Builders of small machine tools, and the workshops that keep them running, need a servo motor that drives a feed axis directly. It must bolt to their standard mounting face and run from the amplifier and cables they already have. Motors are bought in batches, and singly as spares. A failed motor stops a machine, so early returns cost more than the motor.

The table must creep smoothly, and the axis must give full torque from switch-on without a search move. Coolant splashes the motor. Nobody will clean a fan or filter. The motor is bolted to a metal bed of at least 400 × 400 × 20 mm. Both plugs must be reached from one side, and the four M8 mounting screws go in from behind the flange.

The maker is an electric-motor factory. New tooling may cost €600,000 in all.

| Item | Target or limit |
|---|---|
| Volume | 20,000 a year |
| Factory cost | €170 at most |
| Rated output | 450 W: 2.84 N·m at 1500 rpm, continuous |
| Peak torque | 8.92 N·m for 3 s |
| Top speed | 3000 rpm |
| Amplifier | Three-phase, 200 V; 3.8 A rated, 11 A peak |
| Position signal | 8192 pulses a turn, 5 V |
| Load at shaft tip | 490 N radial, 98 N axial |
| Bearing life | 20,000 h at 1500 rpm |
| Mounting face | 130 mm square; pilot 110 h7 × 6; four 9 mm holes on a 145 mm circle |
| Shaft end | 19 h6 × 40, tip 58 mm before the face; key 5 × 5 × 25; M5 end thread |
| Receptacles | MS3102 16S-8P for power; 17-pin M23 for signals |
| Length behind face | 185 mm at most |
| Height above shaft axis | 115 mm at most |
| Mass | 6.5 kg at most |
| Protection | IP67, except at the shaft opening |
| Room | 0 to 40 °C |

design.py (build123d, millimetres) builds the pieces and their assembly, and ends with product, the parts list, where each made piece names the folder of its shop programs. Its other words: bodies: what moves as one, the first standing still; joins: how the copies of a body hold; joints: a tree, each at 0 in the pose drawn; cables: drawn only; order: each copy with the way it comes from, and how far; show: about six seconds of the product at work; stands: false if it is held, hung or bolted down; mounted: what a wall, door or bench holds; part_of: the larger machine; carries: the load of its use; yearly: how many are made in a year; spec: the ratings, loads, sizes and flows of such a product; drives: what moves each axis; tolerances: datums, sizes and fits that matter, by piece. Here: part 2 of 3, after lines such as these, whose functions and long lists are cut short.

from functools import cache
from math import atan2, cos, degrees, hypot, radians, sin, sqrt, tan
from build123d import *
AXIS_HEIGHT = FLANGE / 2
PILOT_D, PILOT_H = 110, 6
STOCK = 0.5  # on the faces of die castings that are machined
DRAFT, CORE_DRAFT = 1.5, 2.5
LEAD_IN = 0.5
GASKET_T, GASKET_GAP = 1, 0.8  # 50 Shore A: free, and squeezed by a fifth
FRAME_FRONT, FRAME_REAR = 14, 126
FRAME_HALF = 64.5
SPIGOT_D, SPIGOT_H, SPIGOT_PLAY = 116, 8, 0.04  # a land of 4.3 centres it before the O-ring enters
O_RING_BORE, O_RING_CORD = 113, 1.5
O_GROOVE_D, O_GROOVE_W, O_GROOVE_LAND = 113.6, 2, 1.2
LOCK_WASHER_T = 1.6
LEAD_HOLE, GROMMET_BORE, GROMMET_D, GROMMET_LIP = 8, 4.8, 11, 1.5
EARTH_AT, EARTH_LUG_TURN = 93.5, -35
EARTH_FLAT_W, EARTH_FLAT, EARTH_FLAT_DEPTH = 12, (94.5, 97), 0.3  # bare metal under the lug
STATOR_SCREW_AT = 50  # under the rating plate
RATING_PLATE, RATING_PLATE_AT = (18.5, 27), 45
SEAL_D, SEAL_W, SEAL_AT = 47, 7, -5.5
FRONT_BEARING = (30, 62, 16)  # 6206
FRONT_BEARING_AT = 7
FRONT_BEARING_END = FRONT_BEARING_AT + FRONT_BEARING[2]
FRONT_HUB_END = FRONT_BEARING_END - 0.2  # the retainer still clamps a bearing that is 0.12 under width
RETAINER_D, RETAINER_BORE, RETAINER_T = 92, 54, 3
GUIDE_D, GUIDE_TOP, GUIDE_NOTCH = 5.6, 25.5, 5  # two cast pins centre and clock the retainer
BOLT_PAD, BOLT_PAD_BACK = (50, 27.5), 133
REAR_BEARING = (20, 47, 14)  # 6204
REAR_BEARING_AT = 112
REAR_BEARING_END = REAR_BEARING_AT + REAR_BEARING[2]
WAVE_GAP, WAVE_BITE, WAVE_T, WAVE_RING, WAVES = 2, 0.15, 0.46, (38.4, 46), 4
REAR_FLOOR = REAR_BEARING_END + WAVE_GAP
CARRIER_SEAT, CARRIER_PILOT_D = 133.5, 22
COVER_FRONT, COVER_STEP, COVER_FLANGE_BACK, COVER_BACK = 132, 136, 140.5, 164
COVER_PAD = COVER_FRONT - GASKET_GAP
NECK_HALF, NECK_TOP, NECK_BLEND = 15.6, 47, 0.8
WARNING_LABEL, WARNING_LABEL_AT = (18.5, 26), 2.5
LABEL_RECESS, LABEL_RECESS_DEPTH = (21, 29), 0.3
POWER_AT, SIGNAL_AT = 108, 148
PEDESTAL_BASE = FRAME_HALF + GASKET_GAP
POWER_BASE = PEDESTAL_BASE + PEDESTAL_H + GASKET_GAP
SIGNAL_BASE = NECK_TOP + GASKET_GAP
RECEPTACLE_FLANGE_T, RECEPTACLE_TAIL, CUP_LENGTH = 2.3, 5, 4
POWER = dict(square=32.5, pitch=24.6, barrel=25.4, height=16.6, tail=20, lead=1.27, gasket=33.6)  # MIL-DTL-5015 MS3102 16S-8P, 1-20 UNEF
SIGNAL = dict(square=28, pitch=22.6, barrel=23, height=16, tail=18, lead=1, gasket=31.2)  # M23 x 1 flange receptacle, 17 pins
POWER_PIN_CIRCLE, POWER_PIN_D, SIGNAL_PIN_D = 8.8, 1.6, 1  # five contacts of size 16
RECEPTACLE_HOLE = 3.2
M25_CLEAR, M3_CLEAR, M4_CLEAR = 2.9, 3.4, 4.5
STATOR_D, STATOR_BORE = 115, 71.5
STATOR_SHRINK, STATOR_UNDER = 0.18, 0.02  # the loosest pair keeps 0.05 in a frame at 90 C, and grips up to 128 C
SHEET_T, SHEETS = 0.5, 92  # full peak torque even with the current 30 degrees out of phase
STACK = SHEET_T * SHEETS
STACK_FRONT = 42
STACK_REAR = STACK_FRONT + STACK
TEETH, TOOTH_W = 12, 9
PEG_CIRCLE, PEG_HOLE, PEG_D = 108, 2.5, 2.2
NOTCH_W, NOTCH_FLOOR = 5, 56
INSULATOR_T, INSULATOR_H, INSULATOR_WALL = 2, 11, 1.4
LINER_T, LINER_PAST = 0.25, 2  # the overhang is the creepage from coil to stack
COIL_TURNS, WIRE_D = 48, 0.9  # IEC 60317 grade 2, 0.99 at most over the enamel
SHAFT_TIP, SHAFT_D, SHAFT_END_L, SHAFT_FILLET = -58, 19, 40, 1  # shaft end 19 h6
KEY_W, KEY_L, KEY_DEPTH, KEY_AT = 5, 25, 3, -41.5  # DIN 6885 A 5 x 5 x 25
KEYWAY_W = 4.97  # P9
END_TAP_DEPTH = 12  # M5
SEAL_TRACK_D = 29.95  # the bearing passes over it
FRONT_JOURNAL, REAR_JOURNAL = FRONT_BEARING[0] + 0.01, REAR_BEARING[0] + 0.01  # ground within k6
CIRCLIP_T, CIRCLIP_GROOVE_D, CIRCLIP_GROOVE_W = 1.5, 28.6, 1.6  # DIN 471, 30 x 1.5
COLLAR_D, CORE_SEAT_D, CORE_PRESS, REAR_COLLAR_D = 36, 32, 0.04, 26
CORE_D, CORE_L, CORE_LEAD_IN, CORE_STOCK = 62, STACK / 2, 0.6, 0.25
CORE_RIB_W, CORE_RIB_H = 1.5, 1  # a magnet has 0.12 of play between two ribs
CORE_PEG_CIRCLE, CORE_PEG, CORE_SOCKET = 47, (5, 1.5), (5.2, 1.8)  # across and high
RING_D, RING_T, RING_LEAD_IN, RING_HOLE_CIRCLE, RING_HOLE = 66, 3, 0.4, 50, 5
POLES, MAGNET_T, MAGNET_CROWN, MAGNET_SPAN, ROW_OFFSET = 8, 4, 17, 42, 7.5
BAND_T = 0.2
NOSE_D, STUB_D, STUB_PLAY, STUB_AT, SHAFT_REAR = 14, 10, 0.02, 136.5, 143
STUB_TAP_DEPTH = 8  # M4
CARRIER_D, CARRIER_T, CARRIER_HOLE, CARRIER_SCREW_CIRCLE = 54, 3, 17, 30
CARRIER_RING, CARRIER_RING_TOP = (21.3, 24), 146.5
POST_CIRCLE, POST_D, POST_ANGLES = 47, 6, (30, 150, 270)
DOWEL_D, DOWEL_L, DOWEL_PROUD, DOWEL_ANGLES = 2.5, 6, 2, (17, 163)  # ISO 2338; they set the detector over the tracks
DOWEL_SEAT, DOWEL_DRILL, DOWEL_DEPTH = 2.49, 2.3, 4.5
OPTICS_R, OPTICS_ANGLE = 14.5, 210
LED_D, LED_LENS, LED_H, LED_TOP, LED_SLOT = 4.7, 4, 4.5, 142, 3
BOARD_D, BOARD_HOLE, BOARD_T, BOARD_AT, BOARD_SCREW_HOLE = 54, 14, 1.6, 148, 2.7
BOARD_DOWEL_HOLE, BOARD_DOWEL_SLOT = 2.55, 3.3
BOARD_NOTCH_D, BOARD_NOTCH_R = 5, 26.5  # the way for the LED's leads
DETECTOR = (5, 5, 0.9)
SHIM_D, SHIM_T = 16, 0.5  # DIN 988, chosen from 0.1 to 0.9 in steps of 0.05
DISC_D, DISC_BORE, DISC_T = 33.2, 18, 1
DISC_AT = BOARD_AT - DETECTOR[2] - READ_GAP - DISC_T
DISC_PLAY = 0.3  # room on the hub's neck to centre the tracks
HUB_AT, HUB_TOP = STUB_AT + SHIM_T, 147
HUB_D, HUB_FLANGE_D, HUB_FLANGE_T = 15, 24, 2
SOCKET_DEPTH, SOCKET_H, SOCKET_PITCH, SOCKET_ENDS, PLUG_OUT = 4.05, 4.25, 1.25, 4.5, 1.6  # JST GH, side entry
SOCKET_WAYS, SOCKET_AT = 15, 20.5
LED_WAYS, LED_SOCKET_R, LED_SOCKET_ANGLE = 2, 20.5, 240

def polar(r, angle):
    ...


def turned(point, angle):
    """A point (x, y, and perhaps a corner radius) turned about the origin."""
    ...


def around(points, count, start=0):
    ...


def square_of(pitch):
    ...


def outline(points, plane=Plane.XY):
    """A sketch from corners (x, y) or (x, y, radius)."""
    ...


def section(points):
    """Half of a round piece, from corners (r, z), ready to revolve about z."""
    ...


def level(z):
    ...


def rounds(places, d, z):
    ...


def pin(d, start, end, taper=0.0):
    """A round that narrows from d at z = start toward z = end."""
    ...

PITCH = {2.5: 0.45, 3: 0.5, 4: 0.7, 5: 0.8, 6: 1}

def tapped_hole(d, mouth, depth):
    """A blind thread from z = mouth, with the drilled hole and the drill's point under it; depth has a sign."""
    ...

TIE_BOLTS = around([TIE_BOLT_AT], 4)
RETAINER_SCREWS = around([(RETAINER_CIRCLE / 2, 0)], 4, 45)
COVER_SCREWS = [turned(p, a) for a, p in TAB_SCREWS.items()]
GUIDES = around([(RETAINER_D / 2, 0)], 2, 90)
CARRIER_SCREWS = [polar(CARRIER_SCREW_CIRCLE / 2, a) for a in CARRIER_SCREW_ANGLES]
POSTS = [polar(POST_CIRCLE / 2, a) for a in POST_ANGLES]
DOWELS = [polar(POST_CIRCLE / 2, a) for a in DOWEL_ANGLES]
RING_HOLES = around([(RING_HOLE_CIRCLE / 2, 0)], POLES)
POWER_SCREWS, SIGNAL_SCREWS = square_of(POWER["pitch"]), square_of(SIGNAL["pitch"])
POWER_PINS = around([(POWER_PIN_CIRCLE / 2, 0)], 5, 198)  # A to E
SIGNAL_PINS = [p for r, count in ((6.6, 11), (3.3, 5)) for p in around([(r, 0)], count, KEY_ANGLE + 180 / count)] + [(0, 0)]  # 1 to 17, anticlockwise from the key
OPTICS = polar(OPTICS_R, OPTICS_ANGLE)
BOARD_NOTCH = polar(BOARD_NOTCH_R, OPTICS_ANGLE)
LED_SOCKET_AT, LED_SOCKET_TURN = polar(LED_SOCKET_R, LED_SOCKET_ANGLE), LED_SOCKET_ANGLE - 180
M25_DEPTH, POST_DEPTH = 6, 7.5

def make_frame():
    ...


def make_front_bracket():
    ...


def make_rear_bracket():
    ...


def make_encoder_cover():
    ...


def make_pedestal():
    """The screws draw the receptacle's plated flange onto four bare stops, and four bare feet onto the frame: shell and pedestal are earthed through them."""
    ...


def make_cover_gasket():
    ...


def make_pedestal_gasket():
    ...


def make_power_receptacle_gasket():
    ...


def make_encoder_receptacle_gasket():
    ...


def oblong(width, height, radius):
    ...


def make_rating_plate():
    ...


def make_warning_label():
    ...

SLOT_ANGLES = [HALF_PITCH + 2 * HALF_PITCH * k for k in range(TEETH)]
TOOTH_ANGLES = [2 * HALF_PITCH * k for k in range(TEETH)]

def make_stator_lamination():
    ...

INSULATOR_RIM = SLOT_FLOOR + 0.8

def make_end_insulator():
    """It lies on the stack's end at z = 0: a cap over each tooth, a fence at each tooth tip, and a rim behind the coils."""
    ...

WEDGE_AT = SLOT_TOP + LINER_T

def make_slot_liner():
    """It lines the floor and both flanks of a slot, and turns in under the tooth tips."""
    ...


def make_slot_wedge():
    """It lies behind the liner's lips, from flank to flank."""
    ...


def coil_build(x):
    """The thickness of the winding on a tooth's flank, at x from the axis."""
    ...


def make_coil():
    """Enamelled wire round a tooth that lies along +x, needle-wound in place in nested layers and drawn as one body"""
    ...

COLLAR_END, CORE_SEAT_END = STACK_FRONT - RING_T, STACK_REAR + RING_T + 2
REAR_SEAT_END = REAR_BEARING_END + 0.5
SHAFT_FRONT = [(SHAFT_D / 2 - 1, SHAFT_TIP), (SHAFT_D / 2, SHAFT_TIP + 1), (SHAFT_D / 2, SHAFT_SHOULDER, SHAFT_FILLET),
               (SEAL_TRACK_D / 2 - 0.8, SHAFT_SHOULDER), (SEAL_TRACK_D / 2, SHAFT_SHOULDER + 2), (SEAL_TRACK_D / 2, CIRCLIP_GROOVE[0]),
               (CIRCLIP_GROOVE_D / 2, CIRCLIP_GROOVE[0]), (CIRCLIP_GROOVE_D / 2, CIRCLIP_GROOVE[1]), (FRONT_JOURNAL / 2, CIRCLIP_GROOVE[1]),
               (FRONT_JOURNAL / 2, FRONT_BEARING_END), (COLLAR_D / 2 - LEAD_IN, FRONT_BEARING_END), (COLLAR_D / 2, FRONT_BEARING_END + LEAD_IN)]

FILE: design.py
SHAFT_BACK = [(STUB_D / 2 - LEAD_IN, SHAFT_REAR), ((STUB_D - STUB_PLAY) / 2, SHAFT_REAR - LEAD_IN), ((STUB_D - STUB_PLAY) / 2, STUB_AT), (NOSE_D / 2, STUB_AT),
              (NOSE_D / 2, REAR_SEAT_END, 1), (REAR_BEARING[0] / 2 - LEAD_IN, REAR_SEAT_END), (REAR_JOURNAL / 2, REAR_SEAT_END - LEAD_IN),
              (REAR_JOURNAL / 2, REAR_BEARING_AT), (REAR_COLLAR_D / 2 - LEAD_IN, REAR_BEARING_AT), (REAR_COLLAR_D / 2, REAR_BEARING_AT - LEAD_IN),
              (REAR_COLLAR_D / 2, CORE_SEAT_END, 1), (CORE_SEAT_D / 2 - LEAD_IN, CORE_SEAT_END), ((CORE_SEAT_D + CORE_PRESS) / 2, CORE_SEAT_END - 1.5),
              ((CORE_SEAT_D + CORE_PRESS) / 2, COLLAR_END), (COLLAR_D / 2, COLLAR_END)]
KEY_FLOOR = Plane((0, SHAFT_D / 2 - KEY_DEPTH, KEY_AT), x_dir=(0, 0, 1), z_dir=(0, 1, 0))
CENTRE_CONE = 1  # a 60 degree centre at each end, this much wider than the thread


def make_shaft():
    with BuildPart() as shaft:
        revolve(section([(0, SHAFT_TIP), *SHAFT_FRONT, *reversed(SHAFT_BACK), (0, SHAFT_REAR)]), Axis.Z)
        with BuildSketch(KEY_FLOOR):
            SlotOverall(KEY_L, KEYWAY_W)
        extrude(amount=KEY_W, mode=Mode.SUBTRACT)
        add(tapped_hole(5, SHAFT_TIP, END_TAP_DEPTH), mode=Mode.SUBTRACT)
        add(tapped_hole(4, SHAFT_REAR, -STUB_TAP_DEPTH), mode=Mode.SUBTRACT)
        add(pin(5 + CENTRE_CONE, SHAFT_TIP, SHAFT_TIP + 2, 30), mode=Mode.SUBTRACT)
        add(pin(4 + CENTRE_CONE, SHAFT_REAR, SHAFT_REAR - 2, 30), mode=Mode.SUBTRACT)
    return shaft.part


def sleeve(bore, d, length, inner=LEAD_IN, outer=LEAD_IN):
    """The half section of a plain ring with chamfered ends."""
    a, b = bore / 2, d / 2
    inside = [(a + inner, length), (a, length - inner), (a, inner), (a + inner, 0)] if inner else [(a, length), (a, 0)]
    outside = [(b - outer, 0), (b, outer), (b, length - outer), (b - outer, length)] if outer else [(b, 0), (b, length)]
    return section(inside + outside)


CORE_PEG_AT, CORE_SOCKET_AT = (polar(CORE_PEG_CIRCLE / 2, ROW_OFFSET / 2 + a) for a in (90, -90))


def core_plan():
    """The magnets' seat, with a rib between each pair of poles."""
    with BuildSketch() as plan:
        Circle(CORE_D / 2)
        with PolarLocations(CORE_D / 2, POLES, 180 / POLES):
            RectangleRounded(2 * CORE_RIB_H, CORE_RIB_W, 0.3)
    return plan.sketch


@cache
def sintered_rotor_core():
    with BuildPart() as core:
        extrude(core_plan(), CORE_L)
        bore, lead = CORE_SEAT_D / 2, CORE_LEAD_IN  # each lead-in ends in a flat, which is the stock for boring
        end = [(0, 0), (bore + lead, 0), (bore, lead), (bore - CORE_STOCK, lead)]
        revolve(section(end + [(r, CORE_L - z) for r, z in reversed(end)]), Axis.Z, mode=Mode.SUBTRACT)
        with Locations(CORE_PEG_AT):
            add(pin(CORE_PEG[0], CORE_L, CORE_L + CORE_PEG[1], 10))
        with Locations(CORE_SOCKET_AT):
            add(pin(CORE_SOCKET[0], CORE_L, CORE_L - CORE_SOCKET[1], 10), mode=Mode.SUBTRACT)
    return core.part


def make_rotor_core():
    """One of two like halves, for one row of magnets. Face to face, peg in socket, they set the rows' offset."""
    with BuildPart() as core:
        add(sintered_rotor_core())
        add(pin(CORE_SEAT_D, 0, CORE_L), mode=Mode.SUBTRACT)
    return core.part


def make_balance_ring():
    """Putty or slugs in its holes balance the rotor."""
    with BuildPart() as ring:
        revolve(sleeve(CORE_SEAT_D, RING_D, RING_T, RING_LEAD_IN, 0), Axis.Z)
        extrude(rounds(RING_HOLES, RING_HOLE, 0), RING_T, mode=Mode.SUBTRACT)
    return ring.part


CROWN_CENTRE = CORE_D / 2 + MAGNET_T - MAGNET_CROWN
MAGNET_ANGLES = [row * ROW_OFFSET + 360 * k / POLES for row in (0, 1) for k in range(POLES)]


def make_magnet():
    """A loaf-shaped segment on +x, thickest in the middle."""
    with BuildPart() as magnet:
        with BuildSketch():
            with Locations((CROWN_CENTRE, 0)):
                Circle(MAGNET_CROWN)
            add(outline([(0, 0), polar(CORE_D, -MAGNET_SPAN / 2), polar(CORE_D, MAGNET_SPAN / 2)]), mode=Mode.INTERSECT)
            Circle(CORE_D / 2, mode=Mode.SUBTRACT)
        extrude(amount=STACK / 2)
    return magnet.part


def make_magnet_band():
    """Aramid roving drawn tight over the crowns of one row."""
    taut = lambda r: outline(around([(CROWN_CENTRE + r / cos(radians(180 / POLES)), 0, r)], POLES))
    with BuildPart() as band:
        extrude(taut(MAGNET_CROWN + BAND_T), STACK / 2 - 1)
        extrude(taut(MAGNET_CROWN), STACK / 2 - 1, mode=Mode.SUBTRACT)
    return band.part


def make_bearing_retainer():
    with BuildPart() as retainer:
        revolve(sleeve(RETAINER_BORE, RETAINER_D, RETAINER_T, 0, 0), Axis.Z)
        extrude(rounds(RETAINER_SCREWS, M4_CLEAR, 0), RETAINER_T, mode=Mode.SUBTRACT)
        extrude(rounds(GUIDES, GUIDE_NOTCH, 0), RETAINER_T, mode=Mode.SUBTRACT)
    return retainer.part


# ======================================================================== encoder
CARRIER_PARTING, CARRIER_DECK = CARRIER_SEAT - STOCK, CARRIER_SEAT + CARRIER_T
CARRIER_PILOT = [(CARRIER_PILOT_D / 2 - 0.32, CARRIER_SEAT - 2.5), (CARRIER_PILOT_D / 2 - 0.02, CARRIER_SEAT - 2.2), (CARRIER_PILOT_D / 2 - 0.02, CARRIER_SEAT)]


@cache
def cast_encoder_carrier():
    """A base with a pilot, a guard ring round the disc, three posts for the board, two of them drawn out for a dowel, and a boss for the LED."""
    inner, outer = CARRIER_RING
    pilot, foot, hole = CARRIER_PILOT_D / 2 + STOCK, CARRIER_PILOT[0][1] - STOCK, CARRIER_HOLE / 2
    with BuildPart() as casting:
        revolve(section([(hole, foot), (pilot - 0.1, foot), (pilot + 0.1, CARRIER_PARTING), (CARRIER_D / 2, CARRIER_PARTING), (CARRIER_D / 2 - 0.2, CARRIER_DECK, 0.5),
                         (outer, CARRIER_DECK, 0.8), (outer - 0.3, CARRIER_RING_TOP, 0.5), (inner + 0.3, CARRIER_RING_TOP, 0.5), (inner - 0.2, CARRIER_DECK, 0.8),
                         (hole + 0.3, CARRIER_DECK)]), Axis.Z)
        with BuildSketch(level(CARRIER_DECK - 1)):
            for post, dowel in zip(POSTS, DOWELS):
                SlotCenterPoint((Vector(post) + Vector(dowel)) / 2, post, POST_D + 0.4)
            with Locations(POSTS[-1]):
                Circle(POST_D / 2 + 0.2)
        extrude(amount=BOARD_AT + STOCK - CARRIER_DECK + 1, taper=DRAFT)
        boss = [turned((OPTICS_R + x + 1.6, y, r), OPTICS_ANGLE) for x, y, r in oblong(LED_D + 8, LED_D + 4.5, 3)]
        extrude(outline(boss, level(CARRIER_DECK - 1)), LED_TOP - CARRIER_DECK + 1, taper=CORE_DRAFT)
        slot = [turned((OPTICS_R + x + 6, y, r), OPTICS_ANGLE) for x, y, r in oblong(15, LED_SLOT + 1, 1.5)]  # the way for the LED's leads
        extrude(-outline(slot, level(CARRIER_RING_TOP + 1)).face(), CARRIER_RING_TOP + 1 - LED_TOP + LED_H, taper=3, mode=Mode.SUBTRACT)
    return casting.part


def make_encoder_carrier():
    under = CARRIER_PILOT[0][1]
    with BuildPart() as carrier:
        add(cast_encoder_carrier())
        revolve(section([(0, under), *CARRIER_PILOT, (CARRIER_D, CARRIER_SEAT), (CARRIER_D, under - 2), (0, under - 2)]), Axis.Z, mode=Mode.SUBTRACT)
        split(bisect_by=level(BOARD_AT), keep=Keep.BOTTOM)
        extrude(rounds(CARRIER_SCREWS, M25_CLEAR, CARRIER_SEAT), CARRIER_T, mode=Mode.SUBTRACT)
        extrude(rounds([OPTICS], LED_D, LED_TOP - LED_H), LED_H, mode=Mode.SUBTRACT)
        with Locations(*POSTS):
            add(tapped_hole(2.5, BOARD_AT, -POST_DEPTH), mode=Mode.SUBTRACT)
        extrude(rounds(DOWELS, DOWEL_SEAT, BOARD_AT), -DOWEL_DEPTH, mode=Mode.SUBTRACT)
        extrude(rounds(DOWELS, DOWEL_DRILL, BOARD_AT), -DOWEL_DEPTH - 1, mode=Mode.SUBTRACT)
    return carrier.part


HUB_FLOOR, HUB_NECK_R = SHAFT_REAR + 1, (DISC_BORE - DISC_PLAY) / 2
HUB_FRONT = [(HUB_D / 2 - 0.3, HUB_AT), (HUB_D / 2, HUB_AT + 0.3), (HUB_D / 2, DISC_AT - HUB_FLANGE_T), (HUB_FLANGE_D / 2, DISC_AT - HUB_FLANGE_T)]
HUB_BACK = [(HUB_NECK_R - 0.3, HUB_TOP), (HUB_NECK_R, HUB_TOP - 0.3), (HUB_NECK_R, DISC_AT), (HUB_FLANGE_D / 2, DISC_AT)]
HUB_BORE = [(STUB_D / 2 + LEAD_IN, HUB_AT), (STUB_D / 2, HUB_AT + LEAD_IN), (STUB_D / 2, HUB_FLOOR), (M4_CLEAR / 2, HUB_FLOOR)]


def make_disc_hub():
    """The centre screw clamps it on the shim. The disc is centred and bonded only then, so the hub's fits add nothing to its run-out."""
    with BuildPart() as hub:
        revolve(section([*HUB_FRONT, *reversed(HUB_BACK), (M4_CLEAR / 2, HUB_TOP), *reversed(HUB_BORE)]), Axis.Z)
    return hub.part


def make_encoder_board():
    with BuildPart() as board:
        with BuildSketch():
            Circle(BOARD_D / 2)
            Circle(BOARD_HOLE / 2, mode=Mode.SUBTRACT)
            with Locations(*POSTS):
                Circle(BOARD_SCREW_HOLE / 2, mode=Mode.SUBTRACT)
            with Locations(DOWELS[0]):
                SlotOverall(BOARD_DOWEL_SLOT, BOARD_DOWEL_HOLE, mode=Mode.SUBTRACT)
            with Locations(DOWELS[1]):
                Circle(BOARD_DOWEL_HOLE / 2, mode=Mode.SUBTRACT)
            with Locations(BOARD_NOTCH):
                Circle(BOARD_NOTCH_D / 2, mode=Mode.SUBTRACT)
        extrude(amount=BOARD_T)
    return board.part


# ======================================================================== bought pieces
def make_code_disc():
    with BuildPart() as disc:
        revolve(sleeve(DISC_BORE, DISC_D, DISC_T, 0, 0), Axis.Z)
    return disc.part


def make_bearing_ring(sizes, outer):
    """One ring of a sealed ball bearing. The balls are drawn as a band on the inner ring, the seals as part of the outer"""
    bore, d, width = sizes
    land, ball = bore / 2 + 0.16 * (d - bore), 0.14 * (d - bore)
    with BuildPart() as ring:
        with BuildSketch(Plane.XZ):
            if outer:
                add(outline([(land + 0.3, 0), (d / 2, 0, 1), (d / 2, width, 1), (land + 0.3, width)]))
            else:
                add(outline([(bore / 2, 0, 1), (land, 0), (land, width), (bore / 2, width, 1)]))
            with Locations(((bore + d) / 4, width / 2)):
                Circle(ball + 0.02 * outer, mode=Mode.SUBTRACT if outer else Mode.ADD)
        revolve(axis=Axis.Z)
    return ring.part


def make_block(x, y, z):
    with BuildPart() as block:
        Box(x, y, z, align=(Align.CENTER, Align.CENTER, Align.MIN))
    return block.part


def shank(d, length):
    return [(d / 2, 0), (d / 2, -length + 0.12 * d), (0.38 * d, -length), (0, -length)]


def hexagon(key, z):
    return outline(around([(key / sqrt(3), 0)], 6), level(z))


def make_cap_screw(d, length):
    """ISO 4762."""
    head, key = {2.5: (4.5, 2), 3: (5.5, 2.5), 4: (7, 3), 6: (10, 5)}[d]
    with BuildPart() as screw:
        revolve(section([(0, d), (0.45 * head, d), (head / 2, 0.9 * d), (head / 2, 0), *shank(d, length)]), Axis.Z)
        extrude(hexagon(key, d), -0.55 * d, mode=Mode.SUBTRACT)
    return screw.part


def make_pan_screw(d, length):
    """ISO 7045."""
    head, high = {2.5: (5, 2.1), 3: (5.6, 2.4), 4: (8, 3.1)}[d]
    with BuildPart() as screw:
        revolve(section([(0, high), (head / 2, high, 0.55 * high), (head / 2, 0), *shank(d, length)]), Axis.Z)
        with BuildSketch(level(high)):
            Rectangle(0.55 * head, 0.13 * head)
            Rectangle(0.13 * head, 0.55 * head)
        extrude(amount=-0.55 * high, mode=Mode.SUBTRACT)
    return screw.part


def make_set_screw(d, length):
    """ISO 4026."""
    with BuildPart() as screw:
        revolve(section([(0, 0), *shank(d, length)]), Axis.Z)
        extrude(hexagon(d / 2, 0), -d / 2, mode=Mode.SUBTRACT)
    return screw.part


def make_lock_washer():
    """DIN 7980 for M6, pressed flat."""
    with BuildPart() as washer:
        revolve(sleeve(6.1, 9.9, LOCK_WASHER_T, 0, 0), Axis.Z)
        with Locations((4, 0, 0)):
            Box(4, 0.4, 2 * LOCK_WASHER_T + 1, mode=Mode.SUBTRACT)
    return washer.part


SERRATED = {3: (3.2, 6, 0.4, 9), 4: (4.3, 8, 0.5, 11)}  # bore, outside, thickness, teeth


def make_serrated_washer(d):
    """DIN 6798 A, pressed flat."""
    bore, outside, thickness, teeth = SERRATED[d]
    with BuildPart() as washer:
        with BuildSketch():
            Circle(outside / 2)
            Circle(bore / 2, mode=Mode.SUBTRACT)
            with PolarLocations(outside / 2, teeth):
                Rectangle((outside - bore) / 2, 0.3, mode=Mode.SUBTRACT)
        extrude(amount=thickness)
    return washer.part


def make_shim():
    with BuildPart() as shim:
        revolve(sleeve(STUB_D, SHIM_D, SHIM_T, 0, 0), Axis.Z)
    return shim.part


def make_dowel():
    with BuildPart() as dowel:
        revolve(section([(0, 0), (DOWEL_D / 2 - 0.2, 0), (DOWEL_D / 2, 0.2), (DOWEL_D / 2, DOWEL_L - 0.2), (DOWEL_D / 2 - 0.2, DOWEL_L), (0, DOWEL_L)]), Axis.Z)
    return dowel.part


def make_grommet():
    """Its upper lip lies on z = 0."""
    bore, waist, lip, wall = GROMMET_BORE / 2, LEAD_HOLE / 2, GROMMET_D / 2, FRAME_HALF - SPIGOT_D / 2
    with BuildPart() as grommet:
        revolve(section([(bore, GROMMET_LIP, 0.6), (lip, GROMMET_LIP, 1), (lip, 0), (waist, 0), (waist, -wall), (lip, -wall),
                         (lip, -wall - GROMMET_LIP, 1), (bore, -wall - GROMMET_LIP, 0.6)]), Axis.Z)
    return grommet.part


def make_o_ring():
    with BuildPart() as ring:
        Torus((O_RING_BORE + O_RING_CORD) / 2, O_RING_CORD / 2)
    return ring.part


def make_oil_seal():
    """DIN 3760 A, its open side outward to the oil, with the garter spring's bead behind the lip."""
    lip, case = SEAL_TRACK_D / 2 - 0.2, SEAL_D / 2
    with BuildPart() as seal:
        revolve(section([(case, 0), (case, SEAL_W - 0.6), (case - 0.4, SEAL_W), (lip + 1.2, SEAL_W), (lip + 0.9, 3.6), (lip, 2.2), (lip + 1, 1),
                         (lip + 2.8, 1, 0.8), (lip + 2.8, 3, 0.6), (lip + 2.1, 3.8), (lip + 2.3, SEAL_W - 1.5), (case - 1.5, SEAL_W - 1.5), (case - 1.5, 0)]), Axis.Z)
    return seal.part


def make_circlip():
    with BuildPart() as clip:
        with BuildSketch():
            with Locations((0, -0.7)):
                Circle(CIRCLIP_GROOVE_D / 2 + 2.8)
            with Locations((-3.2, CIRCLIP_GROOVE_D / 2 + 2), (3.2, CIRCLIP_GROOVE_D / 2 + 2)):
                Circle(2.4)
                Circle(1, mode=Mode.SUBTRACT)
            Circle(CIRCLIP_GROOVE_D / 2, mode=Mode.SUBTRACT)
            Rectangle(2, CIRCLIP_GROOVE_D, align=(Align.CENTER, Align.MIN), mode=Mode.SUBTRACT)
        extrude(amount=CIRCLIP_T)
    return clip.part


def make_wave_washer():
    """Free it stands 3.8 high. It is drawn squeezed, and a little into the bearing and the bracket that it presses"""
    rise = (WAVE_GAP + 2 * WAVE_BITE - WAVE_T) / 2
    wave = lambda r: Edge.make_spline([Vector(*polar(r, a), rise * (1 - cos(radians(WAVES * a)))) for a in range(0, 360, 15)], periodic=True)
    with BuildPart() as washer:
        extrude(Face.make_surface_from_curves(wave(WAVE_RING[0] / 2), wave(WAVE_RING[1] / 2)), WAVE_T, dir=(0, 0, 1))
    return washer.part


def make_key():
    with BuildPart() as key:
        with BuildSketch():
            SlotOverall(KEY_L, KEY_W)
        extrude(amount=KEY_W)
    return key.part


INSERT_FACE, SHELL_WALL = 4, 1.6


def make_receptacle_shell(square, pitch, barrel, height, tail, lead, **_):
    """A box-mounting shell with its key. The coupling thread is drawn as rings"""
    r, mouth = barrel / 2, barrel / 2 - SHELL_WALL
    crests = [height - 1.2 - lead * k for k in range(int((height - RECEPTACLE_FLANGE_T - 2.2) / lead))]
    thread = [p for z in crests for p in ((r, z), (r, z - 0.2 * lead), (r - 0.45 * lead, z - 0.6 * lead))]
    with BuildPart() as shell:
        extrude(outline(oblong(square, square, 3)), RECEPTACLE_FLANGE_T)
        extrude(rounds(square_of(pitch), RECEPTACLE_HOLE, 0), RECEPTACLE_FLANGE_T, mode=Mode.SUBTRACT)
        revolve(section([(0, height), (r - 0.6, height), *thread, (r, crests[-1] - lead), (r, 1), (tail / 2, 1),
                         (tail / 2, -RECEPTACLE_TAIL), (0, -RECEPTACLE_TAIL)]), Axis.Z)
        add(pin(2 * mouth, height, INSERT_FACE), mode=Mode.SUBTRACT)
        add(pin(tail - 2, INSERT_FACE, -RECEPTACLE_TAIL), mode=Mode.SUBTRACT)
        with Locations((0, -mouth, INSERT_FACE)):
            Box(1.6, 1.8, height - INSERT_FACE - 1, align=(Align.CENTER, Align.CENTER, Align.MIN))
    return shell.part


def make_receptacle_insert(tail, pins, pin_d, tip):
    """The insulator with its pins above and their solder cups below. The shrink sleeves over the cups are left out"""
    with BuildPart() as insert:
        add(pin(tail - 2, INSERT_FACE, -RECEPTACLE_TAIL))
        with BuildPart(mode=Mode.PRIVATE) as contact:
            revolve(section([(0, tip), (pin_d / 2, tip, 0.4 * pin_d), (pin_d / 2, 0), (0.7 * pin_d, 0), (0.7 * pin_d, -RECEPTACLE_TAIL - CUP_LENGTH),
                             (0, -RECEPTACLE_TAIL - CUP_LENGTH)]), Axis.Z)
        with Locations(*pins):
            add(contact.part)
    return insert.part


LUG_T, LUG_NECK, LUG_BARREL = 0.8, 6, (3.2, 4)


def make_ring_lug(d):
    """A ring terminal with its neck along -y and its barrel upright."""
    barrel, length = LUG_BARREL
    with BuildPart() as lug:
        with BuildSketch():
            Circle(d)
            Rectangle(barrel - 0.4, LUG_NECK + 1, align=(Align.CENTER, Align.MAX))
            Circle(SERRATED[d][0] / 2, mode=Mode.SUBTRACT)
        extrude(amount=LUG_T)
        with Locations((0, -LUG_NECK)):
            add(pin(barrel, 0, length))
    return lug.part


STAR_SLEEVE, STAR_PLACE = (4, 7), polar(INSULATOR_RIM + 1, 15)


def make_star_sleeve():
    with BuildPart() as crimp:
        Cylinder(STAR_SLEEVE[0] / 2, STAR_SLEEVE[1], align=(Align.CENTER, Align.CENTER, Align.MIN))
    return crimp.part


PLUG_WALL, PLUG_DEPTH = 0.6, 3


def socket_width(ways):
    return SOCKET_ENDS + SOCKET_PITCH * (ways - 1)


def make_plug(ways):
    """Its latch, keys and contacts are left out"""
    with BuildPart() as plug:
        with Locations((0, (SOCKET_DEPTH - PLUG_DEPTH + PLUG_OUT) / 2, PLUG_WALL)):
            add(make_block(socket_width(ways) - 2, PLUG_DEPTH + PLUG_OUT, SOCKET_H - 2 * PLUG_WALL))
    return plug.part


def make_socket(ways):
    with BuildPart() as socket:
        add(make_block(socket_width(ways), SOCKET_DEPTH, SOCKET_H))
        add(make_plug(ways), mode=Mode.SUBTRACT)
    return socket.part


def make_led():
    with BuildPart() as led:
        revolve(section([(0, 0), (LED_D / 2 - 0.03, 0), (LED_D / 2 - 0.03, LED_H - 0.6), (LED_LENS / 2, LED_H - 0.6), (LED_LENS / 3, LED_H - 0.2), (0, LED_H)]), Axis.Z)
    return led.part


# ======================================================================== assembly
MOTOR = Location((0, 0, AXIS_HEIGHT), (90, 0, 0))
FLIP = Rot(0, 180, 0)
EARTH_SEAT = FRAME_HALF - EARTH_FLAT_DEPTH


def on_axis(z, xy=(0, 0), turn=0):
    return MOTOR * Pos(*xy, z) * Rot(0, 0, turn)


def on_top(height, station, xy=(0, 0)):
    return Pos(xy[0], xy[1] - station, AXIS_HEIGHT + height)


if __name__ == "__main__":
    lamination, insulator, liner, wedge, coil = make_stator_lamination(), make_end_insulator(), make_slot_liner(), make_slot_wedge(), make_coil()
    magnet, band, balance_ring, o_ring = make_magnet(), make_magnet_band(), make_balance_ring(), make_o_ring()
    tie_bolt, lock_washer, retainer_screw, cover_screw = make_cap_screw(6, 130), make_lock_washer(), make_cap_screw(4, 10), make_cap_screw(2.5, 14)
    long_screw, receptacle_screw, short_screw = make_pan_screw(3, 30), make_pan_screw(3, 8), make_pan_screw(2.5, 8)
    toothed_washer, core, dowel = make_serrated_washer(3), make_rotor_core(), make_dowel()
    earth = on_top(EARTH_SEAT, EARTH_AT)
    power_seats = [on_top(POWER_BASE + RECEPTACLE_FLANGE_T, POWER_AT, p) for p in POWER_SCREWS]
    signal_seats = [on_top(SIGNAL_BASE + RECEPTACLE_FLANGE_T, SIGNAL_AT, p) for p in SIGNAL_SCREWS]
    on_washer = Pos(0, 0, SERRATED[3][2])
    groove_middle = O_GROOVE_LAND + O_GROOVE_W / 2
    squeeze = (GASKET_T - GASKET_GAP) / 2
    board_top = BOARD_AT + BOARD_T
    assembly = Compound(children=[
        MOTOR * make_frame(),  # Frame-1
        MOTOR * make_front_bracket(),  # Front bracket-1
        MOTOR * make_rear_bracket(),  # Rear bracket-1
        MOTOR * make_encoder_cover(),  # Encoder cover-1
        on_top(PEDESTAL_BASE, POWER_AT) * make_pedestal(),  # Pedestal-1
        *[on_axis(BOLT_PAD_BACK, p) * lock_washer for p in TIE_BOLTS],  # Lock washer
        *[on_axis(BOLT_PAD_BACK + LOCK_WASHER_T, p) * tie_bolt for p in TIE_BOLTS],  # Tie bolt
        *[on_axis(z) * o_ring for z in (FRAME_FRONT + groove_middle, FRAME_REAR - groove_middle)],  # O-ring
        on_axis(COVER_PAD - squeeze) * make_cover_gasket(),  # Cover gasket-1
        *[on_axis(COVER_FLANGE_BACK, p) * cover_screw for p in COVER_SCREWS],  # Cover screw with thread lock
        on_top(FRAME_HALF - squeeze, POWER_AT) * make_pedestal_gasket(),  # Pedestal gasket-1
        on_top(POWER_BASE - GASKET_GAP - squeeze, POWER_AT) * make_power_receptacle_gasket(),  # Power receptacle gasket-1
        on_top(POWER_BASE, POWER_AT) * make_receptacle_shell(**POWER),  # Power receptacle-1

        on_top(POWER_BASE, POWER_AT) * make_receptacle_insert(POWER["tail"], POWER_PINS, POWER_PIN_D, POWER["height"] - 2),  # Power contacts-1
        *[seat * on_washer * long_screw for seat in power_seats],  # Pedestal screw with thread lock
        on_top(NECK_TOP - squeeze, SIGNAL_AT) * make_encoder_receptacle_gasket(),  # Encoder receptacle gasket-1
        on_top(SIGNAL_BASE, SIGNAL_AT) * make_receptacle_shell(**SIGNAL),  # Encoder receptacle-1
        on_top(SIGNAL_BASE, SIGNAL_AT) * make_receptacle_insert(SIGNAL["tail"], SIGNAL_PINS, SIGNAL_PIN_D, SIGNAL["height"] - 5),  # Encoder contacts-1
        *[seat * on_washer * receptacle_screw for seat in signal_seats],  # Receptacle screw with thread lock
        *[seat * toothed_washer for seat in power_seats + signal_seats],  # Receptacle lock washer
        on_top(FRAME_HALF, RATING_PLATE_AT) * make_rating_plate(),  # Rating plate-1
        on_axis(COVER_BACK - LABEL_RECESS_DEPTH, (0, WARNING_LABEL_AT)) * make_warning_label(),  # Warning label-1
        on_top(FRAME_HALF, POWER_AT) * make_grommet(),  # Lead grommet-1
        earth * Rot(0, 0, EARTH_LUG_TURN) * make_ring_lug(4),  # Earth lug-1
        earth * Pos(0, 0, LUG_T) * make_serrated_washer(4),  # Earth lock washer-1
        earth * Pos(0, 0, LUG_T + SERRATED[4][2]) * make_pan_screw(4, 6),  # Earth screw-1
        *[on_axis(STACK_FRONT + SHEET_T * k) * lamination for k in range(SHEETS)],  # Stator lamination
        *[place * insulator for place in (on_axis(STACK_FRONT) * FLIP, on_axis(STACK_REAR))],  # End insulator
        *[on_axis(STACK_FRONT - LINER_PAST, turn=a) * liner for a in SLOT_ANGLES],  # Slot liner
        *[on_axis(STACK_FRONT + STACK / 2, turn=a) * Plane.YZ.offset(WEDGE_AT).location * wedge for a in SLOT_ANGLES],  # Slot wedge
        *[on_axis(STACK_FRONT + STACK / 2, turn=a) * coil for a in TOOTH_ANGLES],  # Stator coil
        on_axis(STACK_REAR + INSULATOR_H, STAR_PLACE) * make_star_sleeve(),  # Star point terminal-1
        on_top(NOTCH_FLOOR + 8, STATOR_SCREW_AT) * make_set_screw(4, 8),  # Stator screw with thread lock-1
        MOTOR * make_shaft(),  # Shaft-1
        MOTOR * KEY_FLOOR.location * make_key(),  # Key-1
        *[place * core for place in (on_axis(STACK_FRONT), on_axis(STACK_REAR, turn=ROW_OFFSET) * Rot(180, 0, 0))],  # Rotor core
        *[on_axis(z) * balance_ring for z in (COLLAR_END, STACK_REAR)],  # Balance ring
        *[on_axis(STACK_FRONT + k // POLES * CORE_L, turn=a) * magnet for k, a in enumerate(MAGNET_ANGLES)],  # Rotor magnet
        *[on_axis(STACK_FRONT + row * STACK / 2 + 0.5, turn=row * ROW_OFFSET) * band for row in (0, 1)],  # Magnet band
        on_axis(FRONT_BEARING_AT) * make_bearing_ring(FRONT_BEARING, False),  # Front bearing inner ring-1
        on_axis(FRONT_BEARING_AT) * make_bearing_ring(FRONT_BEARING, True),  # Front bearing outer ring-1
        on_axis(REAR_BEARING_AT) * make_bearing_ring(REAR_BEARING, False),  # Rear bearing inner ring-1
        on_axis(REAR_BEARING_AT) * make_bearing_ring(REAR_BEARING, True),  # Rear bearing outer ring-1
        on_axis(FRONT_BEARING_AT - CIRCLIP_T) * make_circlip(),  # Circlip-1
        on_axis(FRONT_BEARING_END) * make_bearing_retainer(),  # Bearing retainer-1
        *[on_axis(FRONT_BEARING_END + RETAINER_T, p) * retainer_screw for p in RETAINER_SCREWS],  # Retainer screw with thread lock
        on_axis(REAR_BEARING_END - WAVE_BITE) * make_wave_washer(),  # Wave washer-1
        on_axis(SEAL_AT) * make_oil_seal(),  # Oil seal-1
        MOTOR * make_encoder_carrier(),  # Encoder carrier-1
        *[on_axis(CARRIER_DECK, p) * short_screw for p in CARRIER_SCREWS],  # Carrier screw with thread lock
        on_axis(LED_TOP - LED_H, OPTICS) * make_led(),  # Encoder LED-1
        *[on_axis(BOARD_AT + DOWEL_PROUD - DOWEL_L, p) * dowel for p in DOWELS],  # Board dowel
        on_axis(STUB_AT) * make_shim(),  # Hub shim-1
        MOTOR * make_disc_hub(),  # Disc hub-1
        on_axis(DISC_AT) * make_code_disc(),  # Code disc-1
        on_axis(HUB_TOP) * make_cap_screw(4, 10),  # Hub screw with thread lock-1
        on_axis(BOARD_AT) * make_encoder_board(),  # Encoder board-1
        *[on_axis(board_top, p) * short_screw for p in POSTS],  # Board screw with thread lock
        on_axis(BOARD_AT - DETECTOR[2], OPTICS, OPTICS_ANGLE) * make_block(*DETECTOR),  # Photodetector-1
        on_axis(board_top, (0, SOCKET_AT)) * make_socket(SOCKET_WAYS),  # Encoder socket-1
        on_axis(board_top, (0, SOCKET_AT)) * make_plug(SOCKET_WAYS),  # Encoder plug-1
        on_axis(board_top, LED_SOCKET_AT, LED_SOCKET_TURN) * make_socket(LED_WAYS),  # LED socket-1
        on_axis(board_top, LED_SOCKET_AT, LED_SOCKET_TURN) * make_plug(LED_WAYS),  # LED plug-1
    ])


# ======================================================================== product
def made(folder, material, finish, **more):
    return {"folder": folder, "material": material, "finish": finish, **more}


def bought(name, finish=None, material=None, grams=None, **more):
    given = {"finish": finish, "material": material, "grams": grams}
    return {"bought": name, **{k: v for k, v in given.items() if v}, **more}


def copies(name, count, first=1):
    return [f"{name}-{k}" for k in range(first, first + count)]


def thread(d, start, end, male=False):
    return {"male": male, "d": d, "pitch": PITCH[d], "from": list(start), "to": list(end)}


BLACK = "gloss black paint"
OLIVE, DARK_OLIVE = "#9ba078 paint", "#66745a paint"

REAR, FRONT, ABOVE = [0, -1, 0], [0, 1, 0], [0, 0, 1]
LAMINATIONS, COILS, MAGNETS = copies("Stator lamination", SHEETS), copies("Stator coil", TEETH), copies("Rotor magnet", 2 * POLES)
LINERS, WEDGES = copies("Slot liner", TEETH), copies("Slot wedge", TEETH)


def world(x, y, z):
    """A point given about the motor's axis, in the product's frame."""
    return [round(x, 2), round(-z, 2), round(y + AXIS_HEIGHT, 2)]


def cable(d, finish, *stations):
    """Stations are (point, direction) about the motor's axis."""
    way = lambda v: [round(c, 3) for c in Vector(v[0], -v[2], v[1]).normalized()]
    return {"d": d, "finish": finish, "through": [["stator", world(*p), way(v)] for p, v in stations]}


BACK, FORWARD, UP, DOWN = (0, 0, 1), (0, 0, -1), (0, 1, 0), (0, -1, 0)
LEAD_D, SIGNAL_D, LED_LEAD_D, LACING_D = 1.6, 0.9, 0.6, 0.6
PHASE_COLOURS = ("red plastic", "white plastic", "blue plastic")
PHASE_R = (41, 44, 47)  # each phase's jumpers keep to a circle of their own
FIRST_COILS = (60, 90, 120)
JUMPER_AT = 104
BIGHT_OUT, BIGHT_BACK, BIGHT_ANGLE, LACING_ANGLE = 106, 116, 150, 137  # the leads' slack for soldering, laced to the varnished jumpers afterwards
HARNESS_BEND, HARNESS_LOW, HARNESS_TURN = 3, 153.5, 13.5  # the signal wires' slack, folded behind the board
POWER_CUPS = POWER_BASE - RECEPTACLE_TAIL - CUP_LENGTH
SIGNAL_CUPS = SIGNAL_BASE - RECEPTACLE_TAIL - CUP_LENGTH


def coil_end(r, angle, side):
    """Where the wire leaves the rear end turn of the coil at that angle."""
    return (*turned((r, 3 * side), angle), STACK_REAR + INSULATOR_T + coil_build(r))


def circling(r, angle, z, way=1):
    return (*polar(r, angle), z), (*polar(way, angle + 90), 0)


def winding_cables():
    """Four coils in series make a phase: a lead from the receptacle, three jumpers, and a tail to the star point."""
    cups = [(x, -y) for x, y in POWER_PINS[2::-1]]
    found = []
    for colour, r, first, (x, z) in zip(PHASE_COLOURS, PHASE_R, FIRST_COILS, cups):
        bight = [*(circling(r, a, BIGHT_OUT) for a in (first + 6, (first + BIGHT_ANGLE) / 2, BIGHT_ANGLE)),
                 ((*polar(r, BIGHT_ANGLE + 7), (BIGHT_OUT + BIGHT_BACK) / 2), BACK), *(circling(r, a, BIGHT_BACK, -1) for a in (BIGHT_ANGLE, 115))]
        through = [((x / 4, y, POWER_AT + z / 4), UP) for y in (SPIGOT_D / 2 - GROMMET_LIP, FRAME_HALF + GROMMET_LIP)]
        found.append(cable(LEAD_D, colour, (coil_end(r, first, -1), BACK), *bight, *through, ((x, POWER_CUPS, POWER_AT + z), UP)))
        for a in range(first, first + 270, 90):
            over = [circling(r, a + t, JUMPER_AT) for t in (16, 45, 74)]
            found.append(cable(LEAD_D, colour, (coil_end(r, a, 1), BACK), *over, (coil_end(r, a + 90, -1), FORWARD)))
        tail, star = coil_end(r, first + 270, 1), (*STAR_PLACE, STACK_REAR + INSULATOR_H + STAR_SLEEVE[1])
        across = (star[0] - tail[0], star[1] - tail[1], 0)
        crown = (tail[0] + across[0] / 2, tail[1] + across[1] / 2, star[2] + min(0.45 * hypot(*across), 12))  # stays clear of the rear bracket's ribs
        found.append(cable(LEAD_D, colour, (tail, BACK), ((*tail[:2], star[2]), BACK), (crown, across), (star, FORWARD)))
    return found


def lacing():
    """A turn of glass cord round the jumpers and the leads' bights."""
    inner, outer, near, far = PHASE_R[0] - 1.4, PHASE_R[-1] + 1.4, JUMPER_AT - 1.4, BIGHT_BACK + 1.4
    out, back = (*polar(1, LACING_ANGLE), 0), (*polar(-1, LACING_ANGLE), 0)
    turn = [(PHASE_R[1], far, out), (outer, far - 2, FORWARD), (outer, near + 2, FORWARD), (PHASE_R[1], near, back), (inner, near + 2, BACK), (inner, far - 2, BACK),
            (PHASE_R[1] - 0.1, far, out)]
    return [cable(LACING_D, "white fabric", *(((*polar(r, LACING_ANGLE), z), way) for r, z, way in turn))]


def encoder_cables():
    """Fifteen wires, each from a way of the plug to the receptacle's contact of the same number, and the LED's two leads to their own plug."""
    face, high = SOCKET_DEPTH / 2 + PLUG_OUT, BOARD_AT + BOARD_T + SOCKET_H / 2
    mouth, cups = SOCKET_AT + face, SIGNAL_PINS[:SOCKET_WAYS][::-1]  # way 15 is on the left
    colours = ["green", "red", "black", *(c for colour in ("brown", "violet", "orange", "grey", "yellow", "blue") for c in ("white", colour))]
    r, far = HARNESS_BEND, HARNESS_LOW + 2.2 * HARNESS_BEND
    fold = [(mouth, high, UP), (mouth + r, high + r, BACK), (mouth, high + 2 * r, DOWN), (HARNESS_TURN, HARNESS_LOW, DOWN),
            (HARNESS_TURN - 1.1 * r, (HARNESS_LOW + far) / 2, BACK), (HARNESS_TURN, far, UP), (mouth + r / 2, far, UP)]
    found = [cable(SIGNAL_D, f"{colour} plastic", *((((k - SOCKET_WAYS // 2) * SOCKET_PITCH, y, z), way) for y, z, way in fold),
                   ((cup[0], SIGNAL_CUPS, SIGNAL_AT - cup[1]), UP)) for k, (colour, cup) in enumerate(zip(colours, cups))]
    outward, into_plug = (*polar(1, OPTICS_ANGLE), 0), (*turned((0, -1), LED_SOCKET_TURN), 0)
    for side, colour in ((1, "black plastic"), (-1, "red plastic")):
        across = side * SOCKET_PITCH / 2
        start = (*turned((OPTICS_R + LED_D / 2 - 0.1, across), OPTICS_ANGLE), LED_TOP - LED_H + 1)
        notch = turned((BOARD_NOTCH_R - 1, across), OPTICS_ANGLE)
        x, y = turned((-across, face), LED_SOCKET_TURN)
        found.append(cable(LED_LEAD_D, colour, (start, outward), ((*notch, LED_TOP + 2), BACK), ((*notch, BOARD_AT + BOARD_T), BACK),
                           ((LED_SOCKET_AT[0] + x, LED_SOCKET_AT[1] + y, high), into_plug)))
    return found


def earth_cable():
    """From the lug on the frame to pin D, with a loop of slack in the pedestal."""
    at = lambda x, height, z: (x, FRAME_HALF + height, POWER_AT + z)
    x, y = turned((0, -LUG_NECK), EARTH_LUG_TURN)
    loop = [(at(-10.5, 10.5, -4.5), (-1, 0, 1)), (at(-13.5, 9, 1.5), (1, -1, 7)), (at(-7.5, 5, 4.5), (7, -5, -5)), (at(-4.5, 3, 0.5), (2, -2, -5)), (at(0.5, 5, -4.5), (1, 1, 0))]
    return cable(LEAD_D, "#4c9a2a plastic", ((x, EARTH_SEAT + LUG_BARREL[1], EARTH_AT - y), UP), *loop, ((POWER_PINS[3][0], POWER_CUPS, POWER_AT - POWER_PINS[3][1]), UP))


def put(names, way, travel):
    return {"put": [names] if isinstance(names, str) else names, "from": way, "travel": travel}


def wound(names):
    return {"put": names, "in_place": "wound"}


ORDER = [
    {"put": ["Frame-1"]},
    {"group": "wound stator", "steps": [
        {"put": LAMINATIONS[:1]}, *[put(sheet, REAR, 5) for sheet in LAMINATIONS[1:]],
        put(LINERS, REAR, 51), put("End insulator-1", FRONT, 10), put("End insulator-2", REAR, 10), wound(COILS), put(WEDGES, REAR, 64),
        put("Star point terminal-1", REAR, 10)]},  # the three wire ends are stripped and folded double to fill its barrel
    put("@wound stator", REAR, 100),  # into the frame at 160 C, on a mandrel that clocks the slots to the tie bolts' channels
    put("Stator screw with thread lock-1", ABOVE, 12),
    # the power leads are soldered and sleeved, and their slack is laced down, while the frame is still open at the rear
    put("Lead grommet-1", ABOVE, 12), put("Earth lug-1", ABOVE, 10), put("Earth lock washer-1", ABOVE, 10), put("Earth screw-1", ABOVE, 12),
    put("Pedestal gasket-1", ABOVE, 10), put("Pedestal-1", ABOVE, 15), put("Power receptacle gasket-1", ABOVE, 10),
    put(["Power receptacle-1", "Power contacts-1"], ABOVE, 15), put(copies("Receptacle lock washer", 4), ABOVE, 18),
    put(copies("Pedestal screw with thread lock", 4), ABOVE, 45),  # to 0.6 N m, metal on metal
    {"group": "front end", "steps": [
        {"put": ["Front bracket-1"]}, put("O-ring-1", REAR, 12), put(["Front bearing inner ring-1", "Front bearing outer ring-1"], REAR, 22),
        put("Bearing retainer-1", REAR, 10), put(copies("Retainer screw with thread lock", 4), REAR, 14)]},
    {"group": "core", "steps": [{"put": ["Rotor core-1"]}, put("Rotor core-2", REAR, 5)]},
    {"group": "rotor", "steps": [
        {"put": ["Shaft-1"]}, put("Balance ring-1", REAR, 110), put("@core", REAR, 105), put("Balance ring-2", REAR, 65),
        # each magnet goes between its ribs unmagnetised; the rotor is magnetised and balanced once it is banded
        *[put(magnet, [round(cos(radians(a)), 3), 0, round(sin(radians(a)), 3)], 8) for magnet, a in zip(MAGNETS, MAGNET_ANGLES)], wound(copies("Magnet band", 2)),
        put(["Rear bearing inner ring-1", "Rear bearing outer ring-1"], REAR, 35),
        put("@front end", FRONT, 92),  # pressed on by the bearing's inner ring, with a sleeve through the seal's seat
        put("Circlip-1", FRONT, 70)]},
    put("@rotor", FRONT, 135),  # on a guide fixture, against the magnets' pull
    {"group": "rear end", "steps": [{"put": ["Rear bracket-1"]}, put("O-ring-2", FRONT, 16), put("Wave washer-1", FRONT, 20)]},
    put("@rear end", REAR, 35),
    put(copies("Lock washer", 4), REAR, 10), put(copies("Tie bolt", 4), REAR, 135),  # crosswise, to 5 N m
    {"group": "carrier", "steps": [{"put": ["Encoder carrier-1"]}, put(copies("Board dowel", 2), REAR, 8), put("Encoder LED-1", REAR, 12)]},
    put("@carrier", REAR, 16), put(copies("Carrier screw with thread lock", 3), REAR, 22),
    put("Hub shim-1", REAR, 16),  # chosen from the gauged heights of shoulder, posts, hub, disc and detector, to give the reading gap
    put("Disc hub-1", REAR, 14), put("Hub screw with thread lock-1", REAR, 18),
    # The disc is laid on wet UV adhesive. Under a camera its index is turned to the zero of phase U, and its tracks are pushed
    # to within 0.003 of the axis about which the shaft runs in its own bearings (0.3 pulse); then the adhesive is cured.
    put("Code disc-1", REAR, 8),
    {"group": "board", "steps": [{"put": ["Encoder board-1"]}, put("Photodetector-1", FRONT, 5), put(["Encoder socket-1", "LED socket-1"], REAR, 5)]},
    put("@board", REAR, 10), put(copies("Board screw with thread lock", 3), REAR, 12),
    put("LED plug-1", [round(-sin(radians(LED_SOCKET_TURN)), 3), 0, round(cos(radians(LED_SOCKET_TURN)), 3)], 6),
    {"group": "cover", "steps": [{"put": ["Encoder cover-1"]}, put("Encoder receptacle gasket-1", ABOVE, 10),
                                 put(["Encoder receptacle-1", "Encoder contacts-1"], ABOVE, 15), put(copies("Receptacle lock washer", 4, 5), ABOVE, 18),
                                 put(copies("Receptacle screw with thread lock", 4), ABOVE, 24), put("Cover gasket-1", FRONT, 5)]},
    put("Encoder plug-1", ABOVE, 6), put("@cover", REAR, 26), put(copies("Cover screw with thread lock", 4), REAR, 40),
    put("Oil seal-1", FRONT, 62), put("Key-1", ABOVE, 8), put("Rating plate-1", ABOVE, 10), put("Warning label-1", REAR, 10),
]

JOINS = [
    # three seams along the notches weld the whole stack, and the frame is shrunk onto it, not pressed
    *[[a, b, "weld"] for a, b in zip(LAMINATIONS, LAMINATIONS[1:])],
    *[[sheet, "Frame-1", "press"] for sheet in LAMINATIONS],
    *[[coil, end, "tie"] for coil in COILS for end in copies("End insulator", 2)],
    # glue here is the varnish dip, which bonds all the insulation to the stack and the coils
    ["End insulator-1", LAMINATIONS[0], "glue"], ["End insulator-2", LAMINATIONS[-1], "glue"], ["Star point terminal-1", "End insulator-2", "glue"],
    *[[liner, coil, "glue"] for liner, coil in zip(LINERS, COILS)],
    *[[wedge, coil, "glue"] for wedge, coil in zip(WEDGES, COILS)],
    *[[name, "Shaft-1", "press"] for name in (*copies("Rotor core", 2), *copies("Balance ring", 2), "Key-1", "Front bearing inner ring-1", "Rear bearing inner ring-1")],
    # epoxy holds the magnets, and the aluminium rings when heat slackens their fit
    *[[magnet, f"Rotor core-{1 + k // POLES}", "glue"] for k, magnet in enumerate(MAGNETS)],
    *[[ring, core, "glue"] for ring, core in zip(copies("Balance ring", 2), copies("Rotor core", 2))],
    *[[f"Magnet band-{1 + k // POLES}", magnet, "glue"] for k, magnet in enumerate(MAGNETS)],
    ["Circlip-1", "Shaft-1", "snap"], ["Lead grommet-1", "Frame-1", "snap"], ["Oil seal-1", "Front bracket-1", "press"],
    ["Code disc-1", "Disc hub-1", "glue"], ["Encoder LED-1", "Encoder carrier-1", "glue"], *[[dowel, "Encoder carrier-1", "press"] for dowel in copies("Board dowel", 2)],
    ["Photodetector-1", "Encoder board-1", "solder"], ["Encoder socket-1", "Encoder board-1", "solder"], ["LED socket-1", "Encoder board-1", "solder"],
    ["Rating plate-1", "Frame-1", "glue"], ["Warning label-1", "Encoder cover-1", "glue"],
]


def fit(d, z, size, position=None, ra=1.6):
    """A toleranced diameter on a piece's axis."""
    return {"at": [d / 2, 0, z], "size": size, "ra": ra, **({"position": position} if position else {})}


def located(r, z, place):
    return {"at": [r, 0, z], "place": place}


def drawing(datums, *features):
    return {"general": "ISO 2768-mK", "datums": [[r, 0, z] for r, z in datums], "features": list(features)}


SPIGOT_FIT, BRACKET_LAND = SPIGOT_D - SPIGOT_PLAY, FRAME_HALF - 1
SPIGOT_LAND = (O_GROOVE_LAND + O_GROOVE_W + SPIGOT_H - LEAD_IN) / 2  # the middle of the land that centres
FRONT_BALLS, REAR_BALLS = FRONT_BEARING_AT + FRONT_BEARING[2] / 2, REAR_BEARING_AT + REAR_BEARING[2] / 2
TOLERANCES = {
    "Front bracket": drawing(
        [(BRACKET_LAND, FRAME_FRONT), (SPIGOT_FIT / 2, FRAME_FRONT + SPIGOT_LAND)],
        fit(SPIGOT_FIT, FRAME_FRONT + SPIGOT_LAND, "js6"), fit(FRONT_BEARING[1], FRONT_BALLS, "H7", 0.025, 0.8), fit(PILOT_D, -PILOT_H / 2, "h7", 0.04),
        fit(SEAL_D, SEAL_AT + SEAL_W / 2, "H8", 0.05), located(FRONT_BEARING[1] / 2 - 1.5, FRONT_BEARING_AT, 0.03), located(BRACKET_LAND, 0, 0.04),
        located(FRONT_BEARING[1] / 2 + 2, FRONT_HUB_END, 0.03)),
    "Frame": drawing(
        [(SPIGOT_D / 2 + 1.5, FRAME_REAR), (SPIGOT_D / 2, FRAME_REAR - SPIGOT_LAND)],
        fit(SPIGOT_D, FRAME_REAR - SPIGOT_LAND, "H7"), fit(SPIGOT_D, FRAME_FRONT + SPIGOT_LAND, "H7", 0.03),
        fit(STATOR_D - STATOR_SHRINK, STACK_FRONT + STACK / 2, "JS7", 0.03), located(SPIGOT_D / 2 + 1.5, FRAME_FRONT, 0.04)),
    "Rear bracket": drawing(
        [(BRACKET_LAND - 2, FRAME_REAR), (SPIGOT_FIT / 2, FRAME_REAR - SPIGOT_LAND)],
        fit(SPIGOT_FIT, FRAME_REAR - SPIGOT_LAND, "js6"), fit(REAR_BEARING[1], REAR_BALLS, "H7", 0.025, 0.8), fit(CARRIER_PILOT_D, REAR_FLOOR + 2, "H7", 0.02),
        located(REAR_BEARING[1] / 2 - 2, REAR_FLOOR, 0.03), located(CARRIER_D / 2 - 3, CARRIER_SEAT, 0.04)),
    "Shaft": drawing(
        [(COLLAR_D / 2 - 1.5, FRONT_BEARING_END), (FRONT_JOURNAL / 2, FRONT_BALLS)],
        fit(FRONT_JOURNAL, FRONT_BALLS, "js5", ra=0.4), fit(REAR_JOURNAL, REAR_BALLS, "js5", 0.015, 0.4), fit(SHAFT_D, KEY_AT, "h6", 0.02, 0.8),
        fit(SEAL_TRACK_D, SEAL_AT, "h8", 0.02, 0.4), fit(STUB_D - STUB_PLAY, STUB_AT + 3, "js6", 0.015, 0.8),
        fit(CORE_SEAT_D + CORE_PRESS, STACK_FRONT + STACK / 2, "js5", 0.02, 0.8),
        located(REAR_COLLAR_D / 2 - 1.5, REAR_BEARING_AT, 0.04), located(NOSE_D / 2 - 1, STUB_AT, 0.04)),
    # A carbide lamination die holds the outside diameter for the shrink fit.
    "Stator lamination": drawing([(PEG_CIRCLE / 2, 0), (STATOR_BORE / 2, SHEET_T / 2)],
                                 {"at": [-STATOR_D / 2, 0, SHEET_T / 2], "size": [-STATOR_UNDER, 0]}),
    "Rotor core": drawing([(CORE_SEAT_D / 2 + 2, 0), (CORE_SEAT_D / 2, CORE_L / 2)], fit(CORE_SEAT_D, CORE_L / 2, "JS7")),
    "Disc hub": drawing([(NOSE_D / 2 - 0.5, HUB_AT), (STUB_D / 2, HUB_AT + 3)], fit(STUB_D, HUB_AT + 3, "H7"), fit(2 * HUB_NECK_R, DISC_AT + DISC_T / 2, "h9", 0.05),
                        located(HUB_FLANGE_D / 2 - 1.5, DISC_AT, 0.02)),
    "Encoder carrier": drawing(
        [(CARRIER_D / 2 - 3, CARRIER_SEAT), (CARRIER_PILOT[-1][0], CARRIER_SEAT - 1)],
        fit(2 * CARRIER_PILOT[-1][0], CARRIER_SEAT - 1, "js7"), {"at": [POSTS[-1][0] + POST_D / 3, POSTS[-1][1], BOARD_AT], "place": 0.03},
        *({"at": [*p, BOARD_AT - 2], "d": DOWEL_SEAT, "size": "H7", "position": 0.06} for p in DOWELS)),
}

product = {
    "name": "AC servo motor 450 W with optical encoder",
    "yearly": 20000,
    "pieces": {
        "Frame": made("frame", "aluminium 6063-T6", BLACK),
        "Front bracket": made("front_bracket", "aluminium A380", BLACK),
        "Rear bracket": made("rear_bracket", "aluminium A380", BLACK),
        "Encoder cover": made("encoder_cover", "aluminium A380", BLACK),
        "Pedestal": made("pedestal", "aluminium A380", BLACK),
        "Shaft": made("shaft", "steel C45", "steel"),
        "Rotor core": made("rotor_core", "sintered steel", "steel"),
        "Balance ring": made("balance_ring", "aluminium 5052-H32", "aluminium"),
        "Stator lamination": made("stator_lamination", "electrical steel M400-50A", "steel"),
        "End insulator": made("end_insulator", "PBT-GF30 V0", "black plastic"),
        "Slot liner": made("slot_liner", "PET", "#e8e0c4 plastic"),
        "Slot wedge": made("slot_wedge", "PET", "#e8e0c4 plastic"),
        "Bearing retainer": made("bearing_retainer", "steel C45", "zinc steel"),
        "Encoder carrier": made("encoder_carrier", "aluminium A380", "aluminium"),
        "Disc hub": made("disc_hub", "aluminium 6061-T6", "aluminium"),
        "Encoder board": made("encoder_board", "FR4", "green plastic"),
        "Cover gasket": made("cover_gasket", "rubber NBR", "black rubber"),
        "Pedestal gasket": made("pedestal_gasket", "rubber NBR", "black rubber"),
        "Power receptacle gasket": made("power_receptacle_gasket", "rubber NBR", "black rubber"),
        "Encoder receptacle gasket": made("encoder_receptacle_gasket", "rubber NBR", "black rubber"),
        "Rating plate": made("rating_plate", "PET", "white plastic"),
        "Warning label": made("warning_label", "PET", "white plastic"),
        "Stator coil": bought(f"enamelled copper winding wire {WIRE_D} mm grade 2 class F, {COIL_TURNS} turns", "copper", "copper", 37),
        "Rotor magnet": bought("sintered NdFeB arc magnet N38SH, 24 x 23 x 4", "nickel", None, 13),
        "Magnet band": bought("aramid banding cord, wound wet with epoxy", "#c9a63c plastic", None, 1, flexible=True),
        "Front bearing inner ring": bought("ball bearing 6206-2RS CM, 30 x 62 x 16", "steel", "bearing steel 100Cr6", 85),
        "Front bearing outer ring": bought("ball bearing 6206-2RS CM, 30 x 62 x 16", "steel", "bearing steel 100Cr6", 115),
        "Rear bearing inner ring": bought("ball bearing 6204-2RS, 20 x 47 x 14", "steel", "bearing steel 100Cr6", 45),
        "Rear bearing outer ring": bought("ball bearing 6204-2RS, 20 x 47 x 14", "steel", "bearing steel 100Cr6", 61),
